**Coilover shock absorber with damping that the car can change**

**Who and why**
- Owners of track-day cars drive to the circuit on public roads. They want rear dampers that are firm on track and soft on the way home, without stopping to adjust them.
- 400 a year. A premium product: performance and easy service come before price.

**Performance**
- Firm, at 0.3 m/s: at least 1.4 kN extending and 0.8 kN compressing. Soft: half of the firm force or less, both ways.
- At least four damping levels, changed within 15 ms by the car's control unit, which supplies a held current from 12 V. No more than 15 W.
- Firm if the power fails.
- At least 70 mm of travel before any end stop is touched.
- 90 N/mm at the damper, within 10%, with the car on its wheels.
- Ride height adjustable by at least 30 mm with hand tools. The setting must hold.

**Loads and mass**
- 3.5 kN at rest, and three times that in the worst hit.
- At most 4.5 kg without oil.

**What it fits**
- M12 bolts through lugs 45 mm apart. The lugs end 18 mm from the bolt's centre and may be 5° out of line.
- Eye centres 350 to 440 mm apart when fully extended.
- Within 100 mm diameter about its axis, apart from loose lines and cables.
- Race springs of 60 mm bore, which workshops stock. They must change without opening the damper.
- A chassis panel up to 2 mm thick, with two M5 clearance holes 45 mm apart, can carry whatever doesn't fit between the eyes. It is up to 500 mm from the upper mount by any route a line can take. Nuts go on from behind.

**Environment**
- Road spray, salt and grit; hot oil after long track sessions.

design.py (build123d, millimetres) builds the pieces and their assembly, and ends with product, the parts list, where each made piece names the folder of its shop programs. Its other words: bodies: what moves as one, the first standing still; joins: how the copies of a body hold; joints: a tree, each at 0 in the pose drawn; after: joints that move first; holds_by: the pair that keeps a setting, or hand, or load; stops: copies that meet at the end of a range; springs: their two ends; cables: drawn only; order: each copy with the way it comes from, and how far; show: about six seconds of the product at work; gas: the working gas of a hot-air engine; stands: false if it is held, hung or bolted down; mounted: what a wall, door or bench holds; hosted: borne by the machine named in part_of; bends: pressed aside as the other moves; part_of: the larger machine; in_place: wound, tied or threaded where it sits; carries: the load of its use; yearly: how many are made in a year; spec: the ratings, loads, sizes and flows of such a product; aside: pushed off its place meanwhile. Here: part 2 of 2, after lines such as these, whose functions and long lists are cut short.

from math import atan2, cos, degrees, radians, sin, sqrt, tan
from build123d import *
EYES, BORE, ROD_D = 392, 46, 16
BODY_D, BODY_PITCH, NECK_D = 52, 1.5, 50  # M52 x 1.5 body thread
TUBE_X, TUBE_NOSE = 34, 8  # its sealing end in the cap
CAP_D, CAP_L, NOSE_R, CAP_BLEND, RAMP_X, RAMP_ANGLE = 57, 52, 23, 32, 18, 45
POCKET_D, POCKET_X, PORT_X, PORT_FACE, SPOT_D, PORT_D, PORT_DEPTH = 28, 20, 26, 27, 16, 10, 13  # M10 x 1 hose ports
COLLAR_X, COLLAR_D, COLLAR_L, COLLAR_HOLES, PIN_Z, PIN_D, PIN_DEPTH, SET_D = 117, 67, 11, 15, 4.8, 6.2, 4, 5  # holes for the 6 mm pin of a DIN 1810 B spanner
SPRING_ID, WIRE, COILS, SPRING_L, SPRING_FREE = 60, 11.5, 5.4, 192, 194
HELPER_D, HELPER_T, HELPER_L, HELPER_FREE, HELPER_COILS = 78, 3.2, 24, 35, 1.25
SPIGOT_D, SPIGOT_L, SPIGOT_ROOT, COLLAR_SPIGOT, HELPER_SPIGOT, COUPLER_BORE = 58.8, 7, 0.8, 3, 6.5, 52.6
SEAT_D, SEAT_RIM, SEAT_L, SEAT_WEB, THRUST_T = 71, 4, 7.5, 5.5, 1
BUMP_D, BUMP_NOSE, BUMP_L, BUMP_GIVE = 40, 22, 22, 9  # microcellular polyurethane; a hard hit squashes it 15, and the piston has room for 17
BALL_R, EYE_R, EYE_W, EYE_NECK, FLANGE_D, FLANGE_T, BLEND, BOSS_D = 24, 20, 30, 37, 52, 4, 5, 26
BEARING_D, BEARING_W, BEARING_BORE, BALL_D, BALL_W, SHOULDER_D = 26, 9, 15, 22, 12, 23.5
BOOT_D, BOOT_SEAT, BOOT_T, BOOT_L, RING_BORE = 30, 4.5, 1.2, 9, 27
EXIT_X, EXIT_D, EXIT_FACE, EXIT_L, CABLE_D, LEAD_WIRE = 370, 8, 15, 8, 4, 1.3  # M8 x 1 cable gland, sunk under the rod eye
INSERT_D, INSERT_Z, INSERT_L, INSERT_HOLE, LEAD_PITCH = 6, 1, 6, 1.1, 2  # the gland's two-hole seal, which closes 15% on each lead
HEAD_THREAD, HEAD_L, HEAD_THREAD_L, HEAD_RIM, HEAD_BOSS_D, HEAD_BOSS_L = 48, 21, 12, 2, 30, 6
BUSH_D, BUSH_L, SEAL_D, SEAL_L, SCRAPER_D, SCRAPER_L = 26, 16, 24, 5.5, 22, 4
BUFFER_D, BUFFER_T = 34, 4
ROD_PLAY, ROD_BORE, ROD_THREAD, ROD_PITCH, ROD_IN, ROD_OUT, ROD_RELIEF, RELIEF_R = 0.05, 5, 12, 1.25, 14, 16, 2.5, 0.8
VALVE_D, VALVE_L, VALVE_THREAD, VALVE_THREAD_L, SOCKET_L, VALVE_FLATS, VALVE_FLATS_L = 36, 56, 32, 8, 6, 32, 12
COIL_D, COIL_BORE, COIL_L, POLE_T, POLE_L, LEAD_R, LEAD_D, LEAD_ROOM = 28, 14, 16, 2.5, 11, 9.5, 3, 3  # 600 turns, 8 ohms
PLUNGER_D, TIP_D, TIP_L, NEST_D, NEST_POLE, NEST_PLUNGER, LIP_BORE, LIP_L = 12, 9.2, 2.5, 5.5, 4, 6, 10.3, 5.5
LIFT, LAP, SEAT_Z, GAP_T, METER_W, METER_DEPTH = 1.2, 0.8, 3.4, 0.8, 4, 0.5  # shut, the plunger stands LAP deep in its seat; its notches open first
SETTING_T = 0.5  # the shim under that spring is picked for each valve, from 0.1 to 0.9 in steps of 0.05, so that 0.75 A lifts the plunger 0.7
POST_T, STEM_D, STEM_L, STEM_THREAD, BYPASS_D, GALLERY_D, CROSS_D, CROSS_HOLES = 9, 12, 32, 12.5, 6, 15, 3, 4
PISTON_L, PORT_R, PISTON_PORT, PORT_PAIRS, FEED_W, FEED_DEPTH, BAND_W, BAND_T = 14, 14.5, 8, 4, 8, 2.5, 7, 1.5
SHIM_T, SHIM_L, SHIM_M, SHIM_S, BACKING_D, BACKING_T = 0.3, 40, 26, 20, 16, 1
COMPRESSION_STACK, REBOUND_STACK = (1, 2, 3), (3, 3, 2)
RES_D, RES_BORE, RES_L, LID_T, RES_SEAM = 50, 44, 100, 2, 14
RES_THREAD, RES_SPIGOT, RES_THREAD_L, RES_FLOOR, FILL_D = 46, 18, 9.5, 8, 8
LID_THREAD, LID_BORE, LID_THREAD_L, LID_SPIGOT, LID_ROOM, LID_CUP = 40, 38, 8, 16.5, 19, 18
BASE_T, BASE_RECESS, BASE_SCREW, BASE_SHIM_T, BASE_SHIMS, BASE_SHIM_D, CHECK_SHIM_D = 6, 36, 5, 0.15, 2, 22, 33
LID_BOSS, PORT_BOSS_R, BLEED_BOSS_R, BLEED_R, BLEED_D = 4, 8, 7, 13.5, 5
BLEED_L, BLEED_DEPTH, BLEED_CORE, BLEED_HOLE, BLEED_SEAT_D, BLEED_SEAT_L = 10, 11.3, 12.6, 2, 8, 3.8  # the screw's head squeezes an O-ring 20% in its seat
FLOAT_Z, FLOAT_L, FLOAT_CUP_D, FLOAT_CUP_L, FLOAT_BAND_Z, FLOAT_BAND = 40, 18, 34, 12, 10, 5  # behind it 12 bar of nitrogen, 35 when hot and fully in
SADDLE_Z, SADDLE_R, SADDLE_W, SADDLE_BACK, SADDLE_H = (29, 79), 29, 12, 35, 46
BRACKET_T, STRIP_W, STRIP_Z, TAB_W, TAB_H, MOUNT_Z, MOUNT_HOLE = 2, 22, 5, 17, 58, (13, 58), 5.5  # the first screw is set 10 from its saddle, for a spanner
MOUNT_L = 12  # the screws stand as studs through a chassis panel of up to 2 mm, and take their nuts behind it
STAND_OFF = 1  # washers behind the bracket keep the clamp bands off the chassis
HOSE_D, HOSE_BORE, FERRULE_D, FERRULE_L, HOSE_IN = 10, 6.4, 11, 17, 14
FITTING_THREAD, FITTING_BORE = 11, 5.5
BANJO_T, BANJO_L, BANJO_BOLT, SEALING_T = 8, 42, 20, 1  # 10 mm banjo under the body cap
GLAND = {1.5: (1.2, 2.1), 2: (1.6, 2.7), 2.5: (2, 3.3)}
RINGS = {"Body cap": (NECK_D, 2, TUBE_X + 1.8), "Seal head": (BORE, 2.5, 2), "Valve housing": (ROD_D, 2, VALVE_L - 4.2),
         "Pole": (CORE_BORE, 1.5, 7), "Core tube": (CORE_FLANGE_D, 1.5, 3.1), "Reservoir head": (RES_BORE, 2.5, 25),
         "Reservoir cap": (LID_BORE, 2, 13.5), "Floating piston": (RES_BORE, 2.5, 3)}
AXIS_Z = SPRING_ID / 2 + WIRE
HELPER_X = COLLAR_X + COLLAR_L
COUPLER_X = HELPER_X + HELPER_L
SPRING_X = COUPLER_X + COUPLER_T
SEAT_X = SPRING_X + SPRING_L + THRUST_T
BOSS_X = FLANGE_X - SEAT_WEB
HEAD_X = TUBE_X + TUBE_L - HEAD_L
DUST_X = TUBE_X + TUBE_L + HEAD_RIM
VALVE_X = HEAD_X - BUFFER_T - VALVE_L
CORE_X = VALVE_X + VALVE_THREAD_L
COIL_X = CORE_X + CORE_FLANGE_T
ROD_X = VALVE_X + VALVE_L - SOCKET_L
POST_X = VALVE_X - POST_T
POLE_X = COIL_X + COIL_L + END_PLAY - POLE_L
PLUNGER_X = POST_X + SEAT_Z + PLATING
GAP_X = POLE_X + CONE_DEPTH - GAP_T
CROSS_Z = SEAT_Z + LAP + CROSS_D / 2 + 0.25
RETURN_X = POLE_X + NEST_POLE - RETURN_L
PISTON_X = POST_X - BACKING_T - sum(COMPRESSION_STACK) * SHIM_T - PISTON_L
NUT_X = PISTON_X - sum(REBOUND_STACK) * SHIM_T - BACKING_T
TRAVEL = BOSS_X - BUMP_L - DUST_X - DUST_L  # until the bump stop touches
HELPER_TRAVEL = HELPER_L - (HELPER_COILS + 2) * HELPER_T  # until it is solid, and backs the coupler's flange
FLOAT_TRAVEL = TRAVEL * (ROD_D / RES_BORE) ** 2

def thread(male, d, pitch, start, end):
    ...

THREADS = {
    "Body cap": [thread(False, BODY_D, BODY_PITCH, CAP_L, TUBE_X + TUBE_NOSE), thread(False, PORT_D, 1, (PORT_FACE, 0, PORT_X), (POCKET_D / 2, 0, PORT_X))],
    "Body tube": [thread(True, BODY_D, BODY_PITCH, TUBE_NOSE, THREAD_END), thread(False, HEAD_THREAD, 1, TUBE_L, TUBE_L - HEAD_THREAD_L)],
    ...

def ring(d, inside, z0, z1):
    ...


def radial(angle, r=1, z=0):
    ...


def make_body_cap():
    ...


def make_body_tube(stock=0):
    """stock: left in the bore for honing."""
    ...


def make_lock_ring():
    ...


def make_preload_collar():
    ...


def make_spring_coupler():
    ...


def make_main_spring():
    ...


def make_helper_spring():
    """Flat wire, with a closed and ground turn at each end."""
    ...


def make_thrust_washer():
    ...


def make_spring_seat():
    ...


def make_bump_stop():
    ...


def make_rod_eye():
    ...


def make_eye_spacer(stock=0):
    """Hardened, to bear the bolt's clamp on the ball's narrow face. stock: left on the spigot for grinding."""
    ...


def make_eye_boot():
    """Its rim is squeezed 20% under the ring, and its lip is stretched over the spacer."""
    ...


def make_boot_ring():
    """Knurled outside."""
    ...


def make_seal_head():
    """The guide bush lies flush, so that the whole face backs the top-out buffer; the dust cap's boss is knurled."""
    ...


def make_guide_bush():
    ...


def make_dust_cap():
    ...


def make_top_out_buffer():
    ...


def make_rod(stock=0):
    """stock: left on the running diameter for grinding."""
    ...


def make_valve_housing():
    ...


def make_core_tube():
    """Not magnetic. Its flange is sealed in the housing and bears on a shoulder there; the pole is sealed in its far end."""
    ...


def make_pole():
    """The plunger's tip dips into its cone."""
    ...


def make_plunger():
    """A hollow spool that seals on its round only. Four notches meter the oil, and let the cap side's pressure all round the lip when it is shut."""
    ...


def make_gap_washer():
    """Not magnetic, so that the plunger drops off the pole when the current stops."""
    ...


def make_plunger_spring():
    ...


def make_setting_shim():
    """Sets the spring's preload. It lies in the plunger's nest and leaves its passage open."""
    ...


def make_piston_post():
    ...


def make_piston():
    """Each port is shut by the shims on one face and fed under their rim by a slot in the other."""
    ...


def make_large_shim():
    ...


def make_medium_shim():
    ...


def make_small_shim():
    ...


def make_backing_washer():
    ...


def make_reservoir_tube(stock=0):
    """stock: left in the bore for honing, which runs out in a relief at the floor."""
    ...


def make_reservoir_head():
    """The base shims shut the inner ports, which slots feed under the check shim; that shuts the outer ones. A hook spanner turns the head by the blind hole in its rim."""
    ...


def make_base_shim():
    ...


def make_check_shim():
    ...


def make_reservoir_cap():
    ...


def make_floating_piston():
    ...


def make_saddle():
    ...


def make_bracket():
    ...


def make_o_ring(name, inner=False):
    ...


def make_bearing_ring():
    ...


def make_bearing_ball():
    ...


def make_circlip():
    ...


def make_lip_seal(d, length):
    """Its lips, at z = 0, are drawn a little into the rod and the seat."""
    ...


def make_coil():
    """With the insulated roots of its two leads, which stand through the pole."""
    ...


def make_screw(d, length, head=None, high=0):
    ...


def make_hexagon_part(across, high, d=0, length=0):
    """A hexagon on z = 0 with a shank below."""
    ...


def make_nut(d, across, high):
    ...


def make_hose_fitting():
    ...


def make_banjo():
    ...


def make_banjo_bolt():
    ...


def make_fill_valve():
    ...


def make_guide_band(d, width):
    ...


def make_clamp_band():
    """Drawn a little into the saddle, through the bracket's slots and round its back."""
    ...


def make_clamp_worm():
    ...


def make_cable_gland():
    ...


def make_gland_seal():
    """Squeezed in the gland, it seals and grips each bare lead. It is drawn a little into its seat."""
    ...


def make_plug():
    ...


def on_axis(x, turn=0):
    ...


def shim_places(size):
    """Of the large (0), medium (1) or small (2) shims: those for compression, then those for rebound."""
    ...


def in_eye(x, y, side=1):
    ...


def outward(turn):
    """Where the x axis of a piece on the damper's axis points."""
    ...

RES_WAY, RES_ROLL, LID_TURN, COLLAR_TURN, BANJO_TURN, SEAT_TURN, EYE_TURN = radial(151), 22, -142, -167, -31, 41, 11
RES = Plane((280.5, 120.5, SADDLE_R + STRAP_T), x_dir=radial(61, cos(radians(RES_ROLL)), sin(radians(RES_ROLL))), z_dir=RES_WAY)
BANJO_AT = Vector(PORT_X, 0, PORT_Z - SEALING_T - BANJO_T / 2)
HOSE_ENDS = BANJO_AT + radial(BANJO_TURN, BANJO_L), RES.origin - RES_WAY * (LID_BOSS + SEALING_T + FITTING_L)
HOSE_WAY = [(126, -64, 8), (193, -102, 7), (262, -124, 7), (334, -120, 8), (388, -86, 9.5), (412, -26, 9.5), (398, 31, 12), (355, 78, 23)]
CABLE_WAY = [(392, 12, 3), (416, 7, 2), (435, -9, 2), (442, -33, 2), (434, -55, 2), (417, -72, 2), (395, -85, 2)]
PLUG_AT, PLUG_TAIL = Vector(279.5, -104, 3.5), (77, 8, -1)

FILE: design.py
def make_hose():
    ways = radial(BANJO_TURN), RES_WAY
    with BuildPart() as hose:
        with BuildLine() as path:
            Line(HOSE_ENDS[0] - ways[0] * HOSE_IN, HOSE_ENDS[0])
            Spline(HOSE_ENDS[0], *HOSE_WAY, HOSE_ENDS[1], tangents=ways)
            Line(HOSE_ENDS[1], HOSE_ENDS[1] + ways[1] * HOSE_IN)
        with BuildSketch(Plane(HOSE_ENDS[0] - ways[0] * HOSE_IN, z_dir=ways[0])):
            Circle(HOSE_D / 2)
            Circle(HOSE_BORE / 2, mode=Mode.SUBTRACT)
        sweep(path=path.wire())
    return hose.part


def in_reservoir(z, turn=0):
    return RES.location * Location((0, 0, z), (0, 0, turn))

def on_bracket(z, lift):
    return RES.location * Location((SADDLE_BACK - lift, 0, z), (0, -90, 0))


if __name__ == "__main__":
    flip, eyes = Rot(180, 0, 0), (0, EYES)
    faces = [(x, side) for x in eyes for side in (1, -1)]
    lid = in_reservoir(0, LID_TURN)
    bearing_ring, bearing_ball, circlip, spacer, boot, boot_ring = make_bearing_ring(), make_bearing_ball(), make_circlip(), make_eye_spacer(), make_eye_boot(), make_boot_ring()
    large, medium, small, backing = make_large_shim(), make_medium_shim(), make_small_shim(), make_backing_washer()
    saddle, strap, worm, sealing = make_saddle(), make_clamp_band(), make_clamp_worm(), ring(14, PORT_D + 0.2, 0, SEALING_T)
    mount_screw, washer, stand_off = make_hexagon_part(8, 3.5, 5, MOUNT_L), ring(10, 5.3, 0, 1), ring(10, 4.96, 0, STAND_OFF)
    base_shim, check_z, stack_z = make_base_shim(), LID_T + LID_ROOM - BASE_SHIM_T, LID_T + LID_ROOM + BASE_T + BASE_SHIMS * BASE_SHIM_T
    assembly = Compound(children=[
        on_axis(0) * make_body_cap(),  # Body cap-1
        on_axis(0) * make_o_ring("Body cap", True),  # Cap O-ring-1
        on_axis(TUBE_X) * make_body_tube(),  # Body tube-1
        on_axis(CAP_L, 34) * make_lock_ring(),  # Lock ring-1
        on_axis(COLLAR_X, COLLAR_TURN) * make_preload_collar(),  # Preload collar-1
        on_axis(COLLAR_X, COLLAR_TURN) * Location((BODY_D / 2 + 8, 0, PIN_Z), (0, 90, 0)) * make_screw(SET_D, 8),  # Set screw-1
        on_axis(HELPER_X, 180) * make_helper_spring(),  # Helper spring-1
        on_axis(COUPLER_X) * make_spring_coupler(),  # Spring coupler-1
        on_axis(SPRING_X, -55) * make_main_spring(),  # Main spring-1
        on_axis(SEAT_X - THRUST_T) * make_thrust_washer(),  # Thrust washer-1
        on_axis(SEAT_X, SEAT_TURN) * make_spring_seat(),  # Spring seat-1
        on_axis(BOSS_X) * flip * make_bump_stop(),  # Bump stop-1
        on_axis(EYES, EYE_TURN) * make_rod_eye(),  # Rod eye-1
        on_axis(EXIT_X, EYE_TURN) * Location((EXIT_FACE, 0, 0), (0, 90, 0)) * make_cable_gland(),  # Cable gland-1
        on_axis(EXIT_X, EYE_TURN) * Location((EXIT_FACE + INSERT_Z, 0, 0), (0, 90, 0)) * make_gland_seal(),  # Gland seal-1
        *[in_eye(x, 0) * bearing_ring for x in eyes],  # Bearing ring
        *[in_eye(x, 0) * bearing_ball for x in eyes],  # Bearing ball
        *[in_eye(x, BEARING_W / 2) * circlip for x in eyes],  # Circlip
        *[in_eye(x, BALL_W / 2, side) * spacer for x, side in faces],  # Eye spacer
        *[in_eye(x, EYE_W / 2 - BOOT_SEAT, side) * boot for x, side in faces],  # Eye boot
        *[in_eye(x, EYE_W / 2, side) * boot_ring for x, side in faces],  # Boot ring
        on_axis(HEAD_X) * make_seal_head(),  # Seal head-1
        on_axis(HEAD_X) * make_o_ring("Seal head"),  # Seal head O-ring-1
        on_axis(HEAD_X) * make_guide_bush(),  # Guide bush-1
        on_axis(HEAD_X + BUSH_L + 0.5) * make_lip_seal(SEAL_D, SEAL_L - 0.5),  # Rod seal-1
        on_axis(DUST_X + HEAD_BOSS_L) * flip * make_lip_seal(SCRAPER_D, SCRAPER_L),  # Scraper-1
        on_axis(DUST_X) * make_dust_cap(),  # Dust cap-1
        on_axis(HEAD_X - BUFFER_T) * make_top_out_buffer(),  # Top-out buffer-1
        on_axis(ROD_X) * make_rod(),  # Rod-1
        on_axis(VALVE_X) * make_valve_housing(),  # Valve housing-1
        on_axis(VALVE_X) * make_o_ring("Valve housing", True),  # Rod O-ring-1
        on_axis(POLE_X, 90) * make_pole(),  # Pole-1
        on_axis(POLE_X) * make_o_ring("Pole"),  # Pole O-ring-1
        on_axis(COIL_X, 90) * make_coil(),  # Coil-1
        on_axis(CORE_X) * make_core_tube(),  # Core tube-1
        on_axis(CORE_X) * make_o_ring("Core tube"),  # Core tube O-ring-1
        on_axis(GAP_X) * make_gap_washer(),  # Gap washer-1
        on_axis(PLUNGER_X) * make_plunger(),  # Plunger-1
        on_axis(RETURN_X - SETTING_T) * make_setting_shim(),  # Setting shim-1
        on_axis(RETURN_X) * make_plunger_spring(),  # Plunger spring-1
        on_axis(POST_X) * make_piston_post(),  # Piston post-1
        *[on_axis(x) * backing for x in (POST_X - BACKING_T, NUT_X)],  # Backing washer
        *[place * large for place in shim_places(0)],  # Large shim
        *[place * medium for place in shim_places(1)],  # Medium shim
        *[place * small for place in shim_places(2)],  # Small shim
        on_axis(PISTON_X) * make_piston(),  # Piston-1
        on_axis(PISTON_X + (PISTON_L - BAND_W) / 2) * make_guide_band(BORE, BAND_W),  # Piston band-1
        on_axis(NUT_X) * flip * make_nut(STEM_D, 18, 10.8),  # Piston nut-1
        Location(BANJO_AT, (0, 0, BANJO_TURN)) * make_banjo(),  # Banjo-1
        Location(BANJO_AT - (0, 0, BANJO_T / 2 + SEALING_T), (0, 0, BANJO_TURN)) * flip * make_banjo_bolt(),  # Banjo bolt-1
        *[place * sealing for place in (Pos(BANJO_AT + (0, 0, BANJO_T / 2)), Pos(BANJO_AT - (0, 0, BANJO_T / 2)) * flip, in_reservoir(-LID_BOSS) * flip)],  # Sealing washer
        Location() * make_hose(),  # Hose-1
        in_reservoir(-LID_BOSS - SEALING_T) * flip * make_hose_fitting(),  # Hose fitting-1
        lid * make_reservoir_cap(),  # Reservoir cap-1
        lid * make_o_ring("Reservoir cap"),  # Reservoir cap O-ring-1
        lid * Pos(BLEED_R, 0, BLEED_SEAT_L - LID_BOSS - GLAND[1.5][0] / 2) * Torus((BLEED_D + 1.5) / 2, 1.5 / 2),  # Bleed O-ring-1
        lid * Pos(BLEED_R, 0, -LID_BOSS) * flip * make_screw(BLEED_D, BLEED_L, "countersunk"),  # Bleed screw-1
        in_reservoir(LID_T) * make_reservoir_head(),  # Reservoir head-1
        in_reservoir(LID_T) * make_o_ring("Reservoir head"),  # Reservoir O-ring-1
        in_reservoir(check_z) * make_check_shim(),  # Check shim-1
        *[in_reservoir(stack_z - k * BASE_SHIM_T) * base_shim for k in range(BASE_SHIMS, 0, -1)],  # Base shim
        *[in_reservoir(z) * washer for z in (stack_z, check_z - 1)],  # Base washer
        in_reservoir(stack_z + 1) * make_screw(BASE_SCREW, 16, "button", 2.75),  # Base screw-1
        in_reservoir(check_z - 1) * flip * make_nut(BASE_SCREW, 8, 4.7),  # Base nut-1

        in_reservoir(RES_SEAM) * make_reservoir_tube(),  # Reservoir tube-1
        in_reservoir(FLOAT_Z) * make_floating_piston(),  # Floating piston-1
        in_reservoir(FLOAT_Z) * make_o_ring("Floating piston"),  # Floating piston O-ring-1
        in_reservoir(FLOAT_Z + FLOAT_BAND_Z) * make_guide_band(RES_BORE, FLOAT_BAND),  # Floating piston band-1
        in_reservoir(RES_L) * ring(12, FILL_D + 0.2, 0, SEALING_T),  # Valve washer-1
        in_reservoir(RES_L + SEALING_T) * make_fill_valve(),  # Fill valve-1
        *[in_reservoir(z - SADDLE_W / 2) * saddle for z in SADDLE_Z],  # Saddle
        *[in_reservoir(z) * strap for z in SADDLE_Z],  # Clamp band
        *[in_reservoir(z, 12) * worm for z in SADDLE_Z],  # Clamp worm
        on_bracket(0, -BRACKET_T) * make_bracket(),  # Bracket-1
        *[on_bracket(z, 0) * washer for z in MOUNT_Z],  # Mounting washer
        *[on_bracket(z, -BRACKET_T - STAND_OFF) * stand_off for z in MOUNT_Z],  # Stand-off washer
        *[on_bracket(z, 1) * mount_screw for z in MOUNT_Z],  # Mounting screw
        Pos(PLUG_AT) * make_plug(),  # Plug-1
    ])


def made(name, material, finish, **more):
    threads = {"threads": THREADS[name]} if name in THREADS else {}
    return {name: {"folder": name.lower().replace(" ", "_").replace("-", "_"), "material": material, "finish": finish, **threads, **more}}


def bought(name, what, material, finish, **more):
    return {name: {"bought": what, "material": material, "finish": finish, **more}}


def o_ring(name, piece, inner=False, compound="NBR"):
    d, cord, _ = RINGS[piece]
    return bought(name, f"ORING {d if inner else round(2 * (d - 2 * GLAND[cord][0])) / 2:g}x{cord:g}", "rubber " + compound, "black rubber")


def put(way, travel, *names):
    """One step for each copy, all from the same side."""
    return [{"put": [n if n[0] == "@" or n[-1].isdigit() else n + "-1"], "from": list(way), "travel": travel} for n in names]


def group(name, first, *steps):
    return {"group": name, "steps": [{"put": [first + "-1"]}, *steps]}


def copies(*names):
    return [n if n[-1].isdigit() else n + "-1" for n in names]


def eye_steps(k):
    way = EYE_WAYS[k - 1]
    return [{"put": [f"Bearing ring-{k}", f"Bearing ball-{k}"], "from": way, "travel": 30}, *put(way, 20, f"Circlip-{k}"),
            *[step for n, side in ((2 * k - 1, 1), (2 * k, -1)) for step in put(way * side, 25, f"Eye spacer-{n}", f"Eye boot-{n}", f"Boot ring-{n}")]]


def axis(x):
    return [x, 0, AXIS_Z]


def sleeve(aside=0, start=EXIT_FACE + INSERT_Z + INSERT_L):
    """The way to the plug. The sleeve is adhesive-lined, and is shrunk on the leads from the outer face of the gland's seal."""
    tail, shift = PLUG_AT + PLUG_TAIL, EYE_WAYS[1] * aside
    return [*[["rod", shift + (EXIT_X, 0, AXIS_Z) + EXIT_WAY * depth, EXIT_WAY] for depth in (start, EXIT_FACE + 9)],
            *[["frame", shift + p, Vector(b) - Vector(a)] for a, p, b in zip([(EXIT_X, 6, 3), *CABLE_WAY], CABLE_WAY, [*CABLE_WAY[1:], tail])],
            ["frame", shift + tail, [-1, -0.2, 0]]]


def leads(side):
    """One of the coil's own leads: through the rod, round a bend of 7 mm radius, through its hole in the gland's seal, and in the sleeve to its pole of the plug."""
    top, aside = COIL_X + COIL_L + POLE_T + LEAD_ROOM / 2, side * LEAD_PITCH / 2
    return [*[["rod", [top, side * r, AXIS_Z], [0, -side, 0]] for r in (LEAD_R, LEAD_R / 2)],
            *[["rod", [x, aside, AXIS_Z], OUT] for x in (ROD_X - ROD_IN + 1, BOSS_X + ROD_OUT)], *sleeve(aside, EXIT_FACE - EXIT_L)]


AL, AL7, STEEL, STRIP, INOX = "aluminium 6061-T6", "aluminium 7075-T6", "free-cutting steel 11SMnPb30", "spring steel", "stainless steel 304"
BLACK, ORANGE, BRIGHT = "#1c1c1f anodised", "#f2600f anodised", "stainless steel"
OUT, IN, DOWN, BACK = (1, 0, 0), (-1, 0, 0), (0, 0, -1), -RES_WAY
EYE_WAYS, EXIT_WAY = (outward(90), outward(90 + EYE_TURN)), outward(EYE_TURN)
SHIMS = list(zip(("Large shim", "Medium shim", "Small shim"), COMPRESSION_STACK, REBOUND_STACK))
COMPRESSION = [f"{name}-{k + 1}" for name, count, _ in SHIMS for k in range(count)][::-1]
REBOUND = [f"{name}-{before + k + 1}" for name, before, count in SHIMS for k in range(count)]
LOCKED = [("Piston nut", "Piston post"), ("Piston post", "Valve housing"), ("Valve housing", "Rod"), ("Rod eye", "Rod"), ("Cable gland", "Rod eye"),
          ("Body cap", "Body tube"), ("Seal head", "Body tube"), ("Base nut", "Base screw"), ("Reservoir cap", "Reservoir head"), ("Reservoir head", "Reservoir tube")]
SEAT_LIFT = FLANGE_T + SEAT_WEB + 0.5
CLAMP = "worm-drive clamp DIN 3017 50-70 x 9"
CABLE_GLAND = "miniature multi-wire gland M8x1, long thread, IP68, with a two-hole seal for 1.2 to 1.5 mm leads"
TILT = [-8, 8]  # the balls also turn all round

product = {
    "name": "Semi-active coilover shock absorber with remote reservoir",
    "yearly": 400,
    "part_of": "car suspension",
    "stands": False,
    "mounted": ["Body cap-1", "Bracket-1"],  # M12 bolts through the eye spacers carry it, between chassis and arm
    "pieces": {
        **made("Body cap", AL7, BLACK), **made("Body tube", AL7, BLACK), **made("Lock ring", AL7, BLACK), **made("Preload collar", AL, ORANGE),
        **made("Spring coupler", AL7, BLACK), **made("Main spring", STRIP, "#e8231a paint"), **made("Thrust washer", "stainless spring steel 301", BRIGHT), **made("Spring seat", AL7, BLACK),
        **made("Bump stop", "foam", "#e6dccb plastic"), **made("Rod eye", AL7, BLACK), **made("Eye spacer", "stainless steel 420", BRIGHT),
        **made("Eye boot", "rubber NBR", "black rubber"), **made("Boot ring", AL, "#77777a anodised"),
        **made("Seal head", AL7, BLACK), **made("Guide bush", "phosphor bronze", "bronze"), **made("Dust cap", AL, BLACK), **made("Top-out buffer", "rubber NBR", "black rubber"),
        **made("Rod", "alloy steel 42CrMo4", "chrome"), **made("Valve housing", STEEL, "steel"), **made("Pole", STEEL, "steel"), **made("Plunger", STEEL, "nickel"),
        **made("Gap washer", "brass C260", "brass"), **made("Plunger spring", STRIP, "steel"), **made("Piston post", "alloy steel 42CrMo4", "steel"), **made("Piston", AL7, "aluminium"),
        **made("Large shim", STRIP, "steel"), **made("Medium shim", STRIP, "steel"), **made("Small shim", STRIP, "steel"), **made("Backing washer", STRIP, "steel"),
        **made("Reservoir tube", AL, ORANGE), **made("Reservoir head", AL, ORANGE), **made("Reservoir cap", AL, BLACK), **made("Floating piston", AL, "aluminium"),
        **made("Core tube", INOX, BRIGHT), **made("Base shim", STRIP, "steel"), **made("Check shim", STRIP, "steel"),
        **made("Saddle", "rubber EPDM", "black rubber"), **made("Bracket", INOX, BRIGHT), **made("Setting shim", STRIP, "steel"),
        **bought("Helper spring", f"flat-wire helper spring, 60 bore, free length {HELPER_FREE}, 17 N/mm", STRIP, "#101012 paint"),
        **bought("Set screw", "nylon-tipped set screw M5x8", INOX, BRIGHT, threads=[thread(True, SET_D, 0.8, 0, -6.5)]),
        **bought("Bearing ring", "spherical plain bearing GE15 C, PTFE lined", "bearing steel 100Cr6", "steel"),
        **bought("Bearing ball", "spherical plain bearing GE15 C, PTFE lined", "bearing steel 100Cr6", "chrome"),
        **bought("Circlip", "lugless snap ring for bores SB 26, 1.75x1.2", STRIP, "blackened steel", flexible=True),
        **bought("Rod seal", "U-cup rod seal 16x24x5", "rubber FKM", "black rubber"), **bought("Scraper", "rod scraper 16x22x4", "rubber NBR", "black rubber"),
        **bought("Piston band", "split guide band 46x7x1.5", "PTFE", "#5a4a38 plastic", flexible=True),
        **bought("Floating piston band", "split guide band 44x5x1.5", "PTFE", "#5a4a38 plastic", flexible=True),
        **bought("Coil", "solenoid coil 12 V 12 W, 8 ohms, class H, 28x14x16, with PTFE flying leads", "copper", "black plastic", grams=35),
        **bought("Bleed O-ring", "ORING 5x1.5", "rubber NBR", "black rubber"),
        **bought("Cable gland", CABLE_GLAND, "brass C360", "nickel", threads=[thread(True, EXIT_D, 1, 0, -EXIT_L)]),
        **bought("Gland seal", CABLE_GLAND, "rubber NBR", "black rubber"),
        **bought("Plug", "sealed two-pole plug 12 V 5 A with sleeve", "PA6", "black plastic", grams=5),
        **bought("Hose", "sheathed steel-braided PTFE hose, 6.4 bore, 200 bar", "PTFE", "#222224 plastic", grams=110),
        **bought("Banjo", "crimp banjo 10 mm, 5.5 bore", INOX, BRIGHT),
        **bought("Banjo bolt", "banjo bolt M10x1x20, 5.5 bore", INOX, BRIGHT, threads=[thread(True, PORT_D, 1, -BANJO_T, -BANJO_BOLT)]),
        **bought("Hose fitting", "crimp hose end M10x1, 5.5 bore", INOX, BRIGHT, threads=[thread(True, PORT_D, 1, 0, -FITTING_THREAD)]),
        **bought("Sealing washer", "sealing washer DIN 7603 10x14", "aluminium 1050-H14", "aluminium"),
        **bought("Valve washer", "sealing washer DIN 7603 8x12", "aluminium 1050-H14", "aluminium"),
        **bought("Fill valve", "nitrogen fill valve M8x1 with cap", INOX, BRIGHT, threads=[thread(True, FILL_D, 1, 0, -RES_FLOOR - SEALING_T)]),
        **bought("Stand-off washer", "push-on retaining washer M5, 10x1", INOX, BRIGHT),
        **bought("Clamp band", CLAMP, INOX, BRIGHT, flexible=True), **bought("Clamp worm", CLAMP, INOX, BRIGHT),
        **o_ring("Rod O-ring", "Valve housing", True, "FKM"), **o_ring("Pole O-ring", "Pole", compound="FKM"), **o_ring("Core tube O-ring", "Core tube", compound="FKM"),
        **o_ring("Cap O-ring", "Body cap", True), **o_ring("Seal head O-ring", "Seal head"),
        **o_ring("Reservoir O-ring", "Reservoir head"), **o_ring("Reservoir cap O-ring", "Reservoir cap"), **o_ring("Floating piston O-ring", "Floating piston"),
        "Piston nut": {"bought": "ISO4032 M12x1"},
        "Bleed screw": {"bought": "ISO10642 M5x10", "finish": BRIGHT},
        "Base screw": {"bought": "ISO7380 M5x16"}, "Base washer": {"bought": "ISO7089 M5"}, "Base nut": {"bought": "ISO4032 M5"},
        "Mounting screw": {"bought": f"ISO4017 M5x{MOUNT_L}", "finish": BRIGHT, "hosted": True},  # an open spanner holds it from the side while its nut is tightened; the clamps stay shut
        "Mounting washer": {"bought": "ISO7089 M5", "finish": BRIGHT},
    },
    "bodies": {
        "frame": copies("Body cap", "Body tube"),
        "collar": copies("Preload collar", "Set screw"),
        "coupler": copies("Spring coupler"),
        "rod": copies("Rod", "Rod eye", "Cable gland", "Gland seal", "Spring seat", "Thrust washer", "Bump stop", "Top-out buffer", "Valve housing", "Rod O-ring", "Pole", "Pole O-ring", "Coil",
                      "Core tube", "Core tube O-ring", "Gap washer", "Piston post", "Backing washer-1", "Backing washer-2", *COMPRESSION, *REBOUND, "Piston", "Piston band", "Piston nut",
                      "Bearing ring-2", "Circlip-2", "Eye boot-3", "Eye boot-4", "Boot ring-3", "Boot ring-4"),
        "plunger": copies("Plunger", "Setting shim"),
        "float": copies("Floating piston", "Floating piston O-ring", "Floating piston band"),
        "top ball": ["Bearing ball-1", "Eye spacer-1", "Eye spacer-2"],
        "bottom ball": ["Bearing ball-2", "Eye spacer-3", "Eye spacer-4"],
    },
    "joins": [
        *[[f"Bearing ring-{k}", eye, "press"] for k, eye in ((1, "Body cap-1"), (2, "Rod eye-1"))],
        *[[f"Boot ring-{n}", "Body cap-1" if n < 3 else "Rod eye-1", "press"] for n in (1, 2, 3, 4)],
        *[[f"Eye spacer-{n}", f"Bearing ball-{(n + 1) // 2}", "press"] for n in (1, 2, 3, 4)],
        *[[*copies(*pair), "press"] for pair in (("Guide bush", "Seal head"), ("Dust cap", "Seal head"), ("Bump stop", "Rod"), ("Top-out buffer", "Rod"))],
        *[[*copies(*pair), "glue"] for pair in LOCKED],  # threadlocker, which the chassis screws take too
        *[[f"Stand-off washer-{k}", f"Mounting screw-{k}", "press"] for k in (1, 2)],
        ["Hose-1", "Banjo-1", "crimp"], ["Hose-1", "Hose fitting-1", "crimp"],
        *[[f"Saddle-{k}", "Reservoir tube-1", "press"] for k in (1, 2)],
        *[[f"Clamp band-{k}", other, "clamp"] for k in (1, 2) for other in (f"Saddle-{k}", "Bracket-1")],
    ],
    "joints": [
        {"name": "stroke", "type": "turn-slide", "on": "frame", "moves": "rod", "at": axis(HEAD_X), "axis": IN, "range": {"slide": [0, TRAVEL + BUMP_GIVE]}, "holds_by": "load"},  # the rod turns all round
        # The set screw is slackened first. The helper opens while the collar is backed off; the thread runs on, but there the springs come loose
        {"name": "ride height", "type": "screw", "on": "frame", "moves": "collar", "at": axis(COLLAR_X), "axis": OUT, "pitch": BODY_PITCH, "range": [-8 * 360, 17 * 360],
         "after": {"helper": HELPER_L - HELPER_FREE}, "holds_by": ["Set screw-1", "Body tube-1"]},
        {"name": "helper", "type": "slide", "on": "collar", "moves": "coupler", "at": axis(COUPLER_X), "axis": IN, "range": [HELPER_L - HELPER_FREE, HELPER_TRAVEL],
         "after": {"stroke.slide": HELPER_TRAVEL}, "holds_by": "load"},
        {"name": "valve", "type": "slide", "on": "rod", "moves": "plunger", "at": axis(PLUNGER_X), "axis": OUT, "range": [0, LIFT]},
        # The oil that the rod displaces drives it, 1.3 mm for 10 of stroke
        {"name": "gas", "type": "slide", "on": "frame", "moves": "float", "at": RES.origin + RES_WAY * FLOAT_Z, "axis": RES_WAY,
         "range": [RES_SEAM + RES_SPIGOT - FLOAT_Z, RES_L - RES_FLOOR - FLOAT_Z - FLOAT_L], "holds_by": "load"},
        {"name": "top eye", "type": "ball", "on": "frame", "moves": "top ball", "at": axis(0), "axis": EYE_WAYS[0], "range": TILT},
        {"name": "bottom eye", "type": "ball", "on": "rod", "moves": "bottom ball", "at": axis(EYES), "axis": EYE_WAYS[1], "range": TILT},
    ],
    "stops": [
        {"joint": "stroke.slide", "at": 0, "between": ["Top-out buffer-1", "Seal head-1"]},
        {"joint": "stroke.slide", "at": TRAVEL + BUMP_GIVE, "between": ["Bump stop-1", "Dust cap-1"]},
        {"joint": "valve", "at": 0, "between": ["Plunger-1", "Piston post-1"]},
        {"joint": "valve", "at": LIFT, "between": ["Plunger-1", "Gap washer-1"]},
    ],
    "bends": [[f"Eye boot-{n}", f"Eye spacer-{n}"] for n in (1, 2, 3, 4)] + [["Bump stop-1", "Dust cap-1"]],
    "springs": [
        {"copy": "Helper spring-1", "from": ["collar", axis(HELPER_X)], "to": ["coupler", axis(COUPLER_X)]},
        {"copy": "Main spring-1", "from": ["coupler", axis(SPRING_X)], "to": ["rod", axis(SPRING_X + SPRING_L)]},
        {"copy": "Plunger spring-1", "from": ["plunger", axis(RETURN_X)], "to": ["rod", axis(POLE_X + NEST_POLE)]},
    ],
    "cables": [
        {"d": CABLE_D, "finish": "black rubber", "through": sleeve()},
        *[{"d": LEAD_WIRE, "finish": colour, "through": leads(side)} for side, colour in ((1, "red plastic"), (-1, "black plastic"))],
    ],
    "order": [
        {"put": ["Body cap-1"]}, *eye_steps(1), *put(OUT, 25, "Cap O-ring"),
        group("tube", "Body tube", *put(IN, 110, "Preload collar", "Lock ring"), *put(outward(COLLAR_TURN), 15, "Set screw")),
        *put(OUT, 25, "@tube"),
        group("eye", "Rod eye", *eye_steps(2)),
        group("seal head", "Seal head", *put(IN, 25, "Seal head O-ring", "Rod seal", "Guide bush"), *put(OUT, 15, "Scraper")),
        group("housing", "Valve housing", *put(OUT, 25, "Rod O-ring")),
        group("pole", "Pole", *put(IN, 15, "Pole O-ring")),
        group("solenoid", "Core tube", *put(OUT, 25, "Core tube O-ring", "Coil", "@pole")),
        group("plunger", "Plunger", *put(OUT, 10, "Setting shim")),  # the lift is gauged through the post's bore, and the shim changed, before the post gets its threadlocker
        group("piston", "Piston", *put(IN, 15, "Piston band")),
        # Eye and housing are torqued by their flats, with the bare rod in a shaft clamp. Only then are the coil's leads drawn through.
        # The gland's body is screwed in round them; its seal slides down the leads and is squeezed last, so nothing twists them
        group("rod", "Rod", *put(OUT, 25, "@eye"), *put(IN, 170, "Bump stop", "Dust cap", "@seal head", "Top-out buffer"),
              *put(IN, 55, "@housing", "@solenoid", "Gap washer", "Plunger spring", "@plunger", "Piston post", "Backing washer-1", *COMPRESSION, "@piston", *REBOUND, "Backing washer-2", "Piston nut"),
              {"put": copies("Cable gland", "Gland seal"), "from": EXIT_WAY, "travel": 20}),
        # The dust cap waits on the rod until the seal head is screwed home
        *put(OUT, 135, "@rod"), *put((0, 0, 1), 20, "Plug"),
        # The springs go on over the eye, and the seat slips in from the side while the collar is backed off. They wait until after the dynamometer, the hose bent aside
        *put(OUT, 295, "Helper spring", "Spring coupler", "Main spring", "Thrust washer"),
        {"put": ["Spring seat-1"], "path": [[-SEAT_LIFT, 0, 0], outward(SEAT_TURN) * -SEAT_D], "aside": {"Thrust washer-1": [-SEAT_LIFT - SPIGOT_L - THRUST_T, 0, 0]}},
        group("hose", "Hose", *put(-radial(BANJO_TURN), HOSE_IN + 1, "Banjo"), *put(RES_WAY, HOSE_IN + 1, "Hose fitting")),
        group("floating piston", "Floating piston", *put(BACK, 10, "Floating piston O-ring"), *put(RES_WAY, 12, "Floating piston band")),
        group("head", "Reservoir head", *put(RES_WAY, 25, "Reservoir O-ring", *[f"Base shim-{k + 1}" for k in range(BASE_SHIMS)], "Base washer-1", "Base screw"),
              *put(BACK, 25, "Check shim", "Base washer-2", "Base nut")),
        group("lid", "Reservoir cap", *put(RES_WAY, 10, "Reservoir cap O-ring")),
        group("bracket", "Bracket", *put(-RES.x_dir, 15, "Mounting washer-1", "Mounting washer-2", "Mounting screw-1", "Mounting screw-2"),
              *put(RES.x_dir, 10, "Stand-off washer-1", "Stand-off washer-2")),
        group("reservoir", "Reservoir tube", *put(RES_WAY, 15, "Valve washer", "Fill valve"), *put(BACK, 50, "@floating piston", "@head", "@lid"),
              *put(RES_WAY, 100, "Saddle-1", "Saddle-2"), *put(RES.x_dir, 20, "@bracket"), *[{"put": [f"Clamp band-{k}"], "in_place": "threaded"} for k in (1, 2)],
              *put(-RES.x_dir, 15, "Clamp worm-1", "Clamp worm-2"), *put(BACK, 15, "Sealing washer-3", "@hose")),
        *put(DOWN, 30, "Sealing washer-1", "@reservoir", "Sealing washer-2", "Banjo bolt"),
        # The oil goes in under vacuum at the bleed hole; after its screw, the nitrogen at the fill valve
        *put(BACK, 15, "Bleed O-ring", "Bleed screw"),
    ],
    "show": [
        {"move": {"stroke.slide": HELPER_TRAVEL + 2, "helper": HELPER_TRAVEL, "gas": FLOAT_TRAVEL * (HELPER_TRAVEL + 2) / TRAVEL}, "seconds": 0.7},
        {"move": {"stroke.slide": TRAVEL, "gas": FLOAT_TRAVEL}, "seconds": 1.5},
        *[{"move": {"stroke.slide": s, "gas": FLOAT_TRAVEL * s / TRAVEL, "valve": LIFT * part}, "seconds": 0.7} for s, part in ((25, 0.5), (60, 0.75), (HELPER_TRAVEL + 2, 1))],
        {"move": {"stroke.slide": 0, "helper": 0, "gas": 0, "valve": 0}, "seconds": 0.7},
        {"move": {"ride height": 720}, "seconds": 1},
    ],
    "carries": [{"on": ["Rod eye-1"], "newtons": 10500, "way": IN}],  # three times the corner's weight, on the spring and the bump stop
    "spec": {
        "volts": 12, "watts": 12,  # the car's control unit fuses the current and holds it at five levels, up to 1 A; the oil round the housing cools the coil
        "mates": [["Bracket-1", f"holes {MOUNT_Z[1] - MOUNT_Z[0]}"]],
        "flows": [
            {"of": "oil", "bar": 75, "in": axis(POCKET_X + 4), "out": RES.origin + RES_WAY * (PORT_DEPTH - LID_BOSS + 1), "bore": 4},
            {"of": "oil", "bar": 35, "in": axis(POCKET_X + 4), "out": RES.origin + RES_WAY * (RES_SEAM + RES_SPIGOT + 2)},
            {"of": "oil", "bar": 75, "in": axis(POST_X - STEM_L + 2), "out": (on_axis(POST_X) * Pos(radial(45, VALVE_D / 2 - 2, CROSS_Z))).position, "open": {"valve": LIFT}, "shut": {"valve": 0}},
        ],
        "loads": [{"in": "Body tube-1", "bar": 75}, {"in": "Reservoir tube-1", "bar": 35}],
    },
}
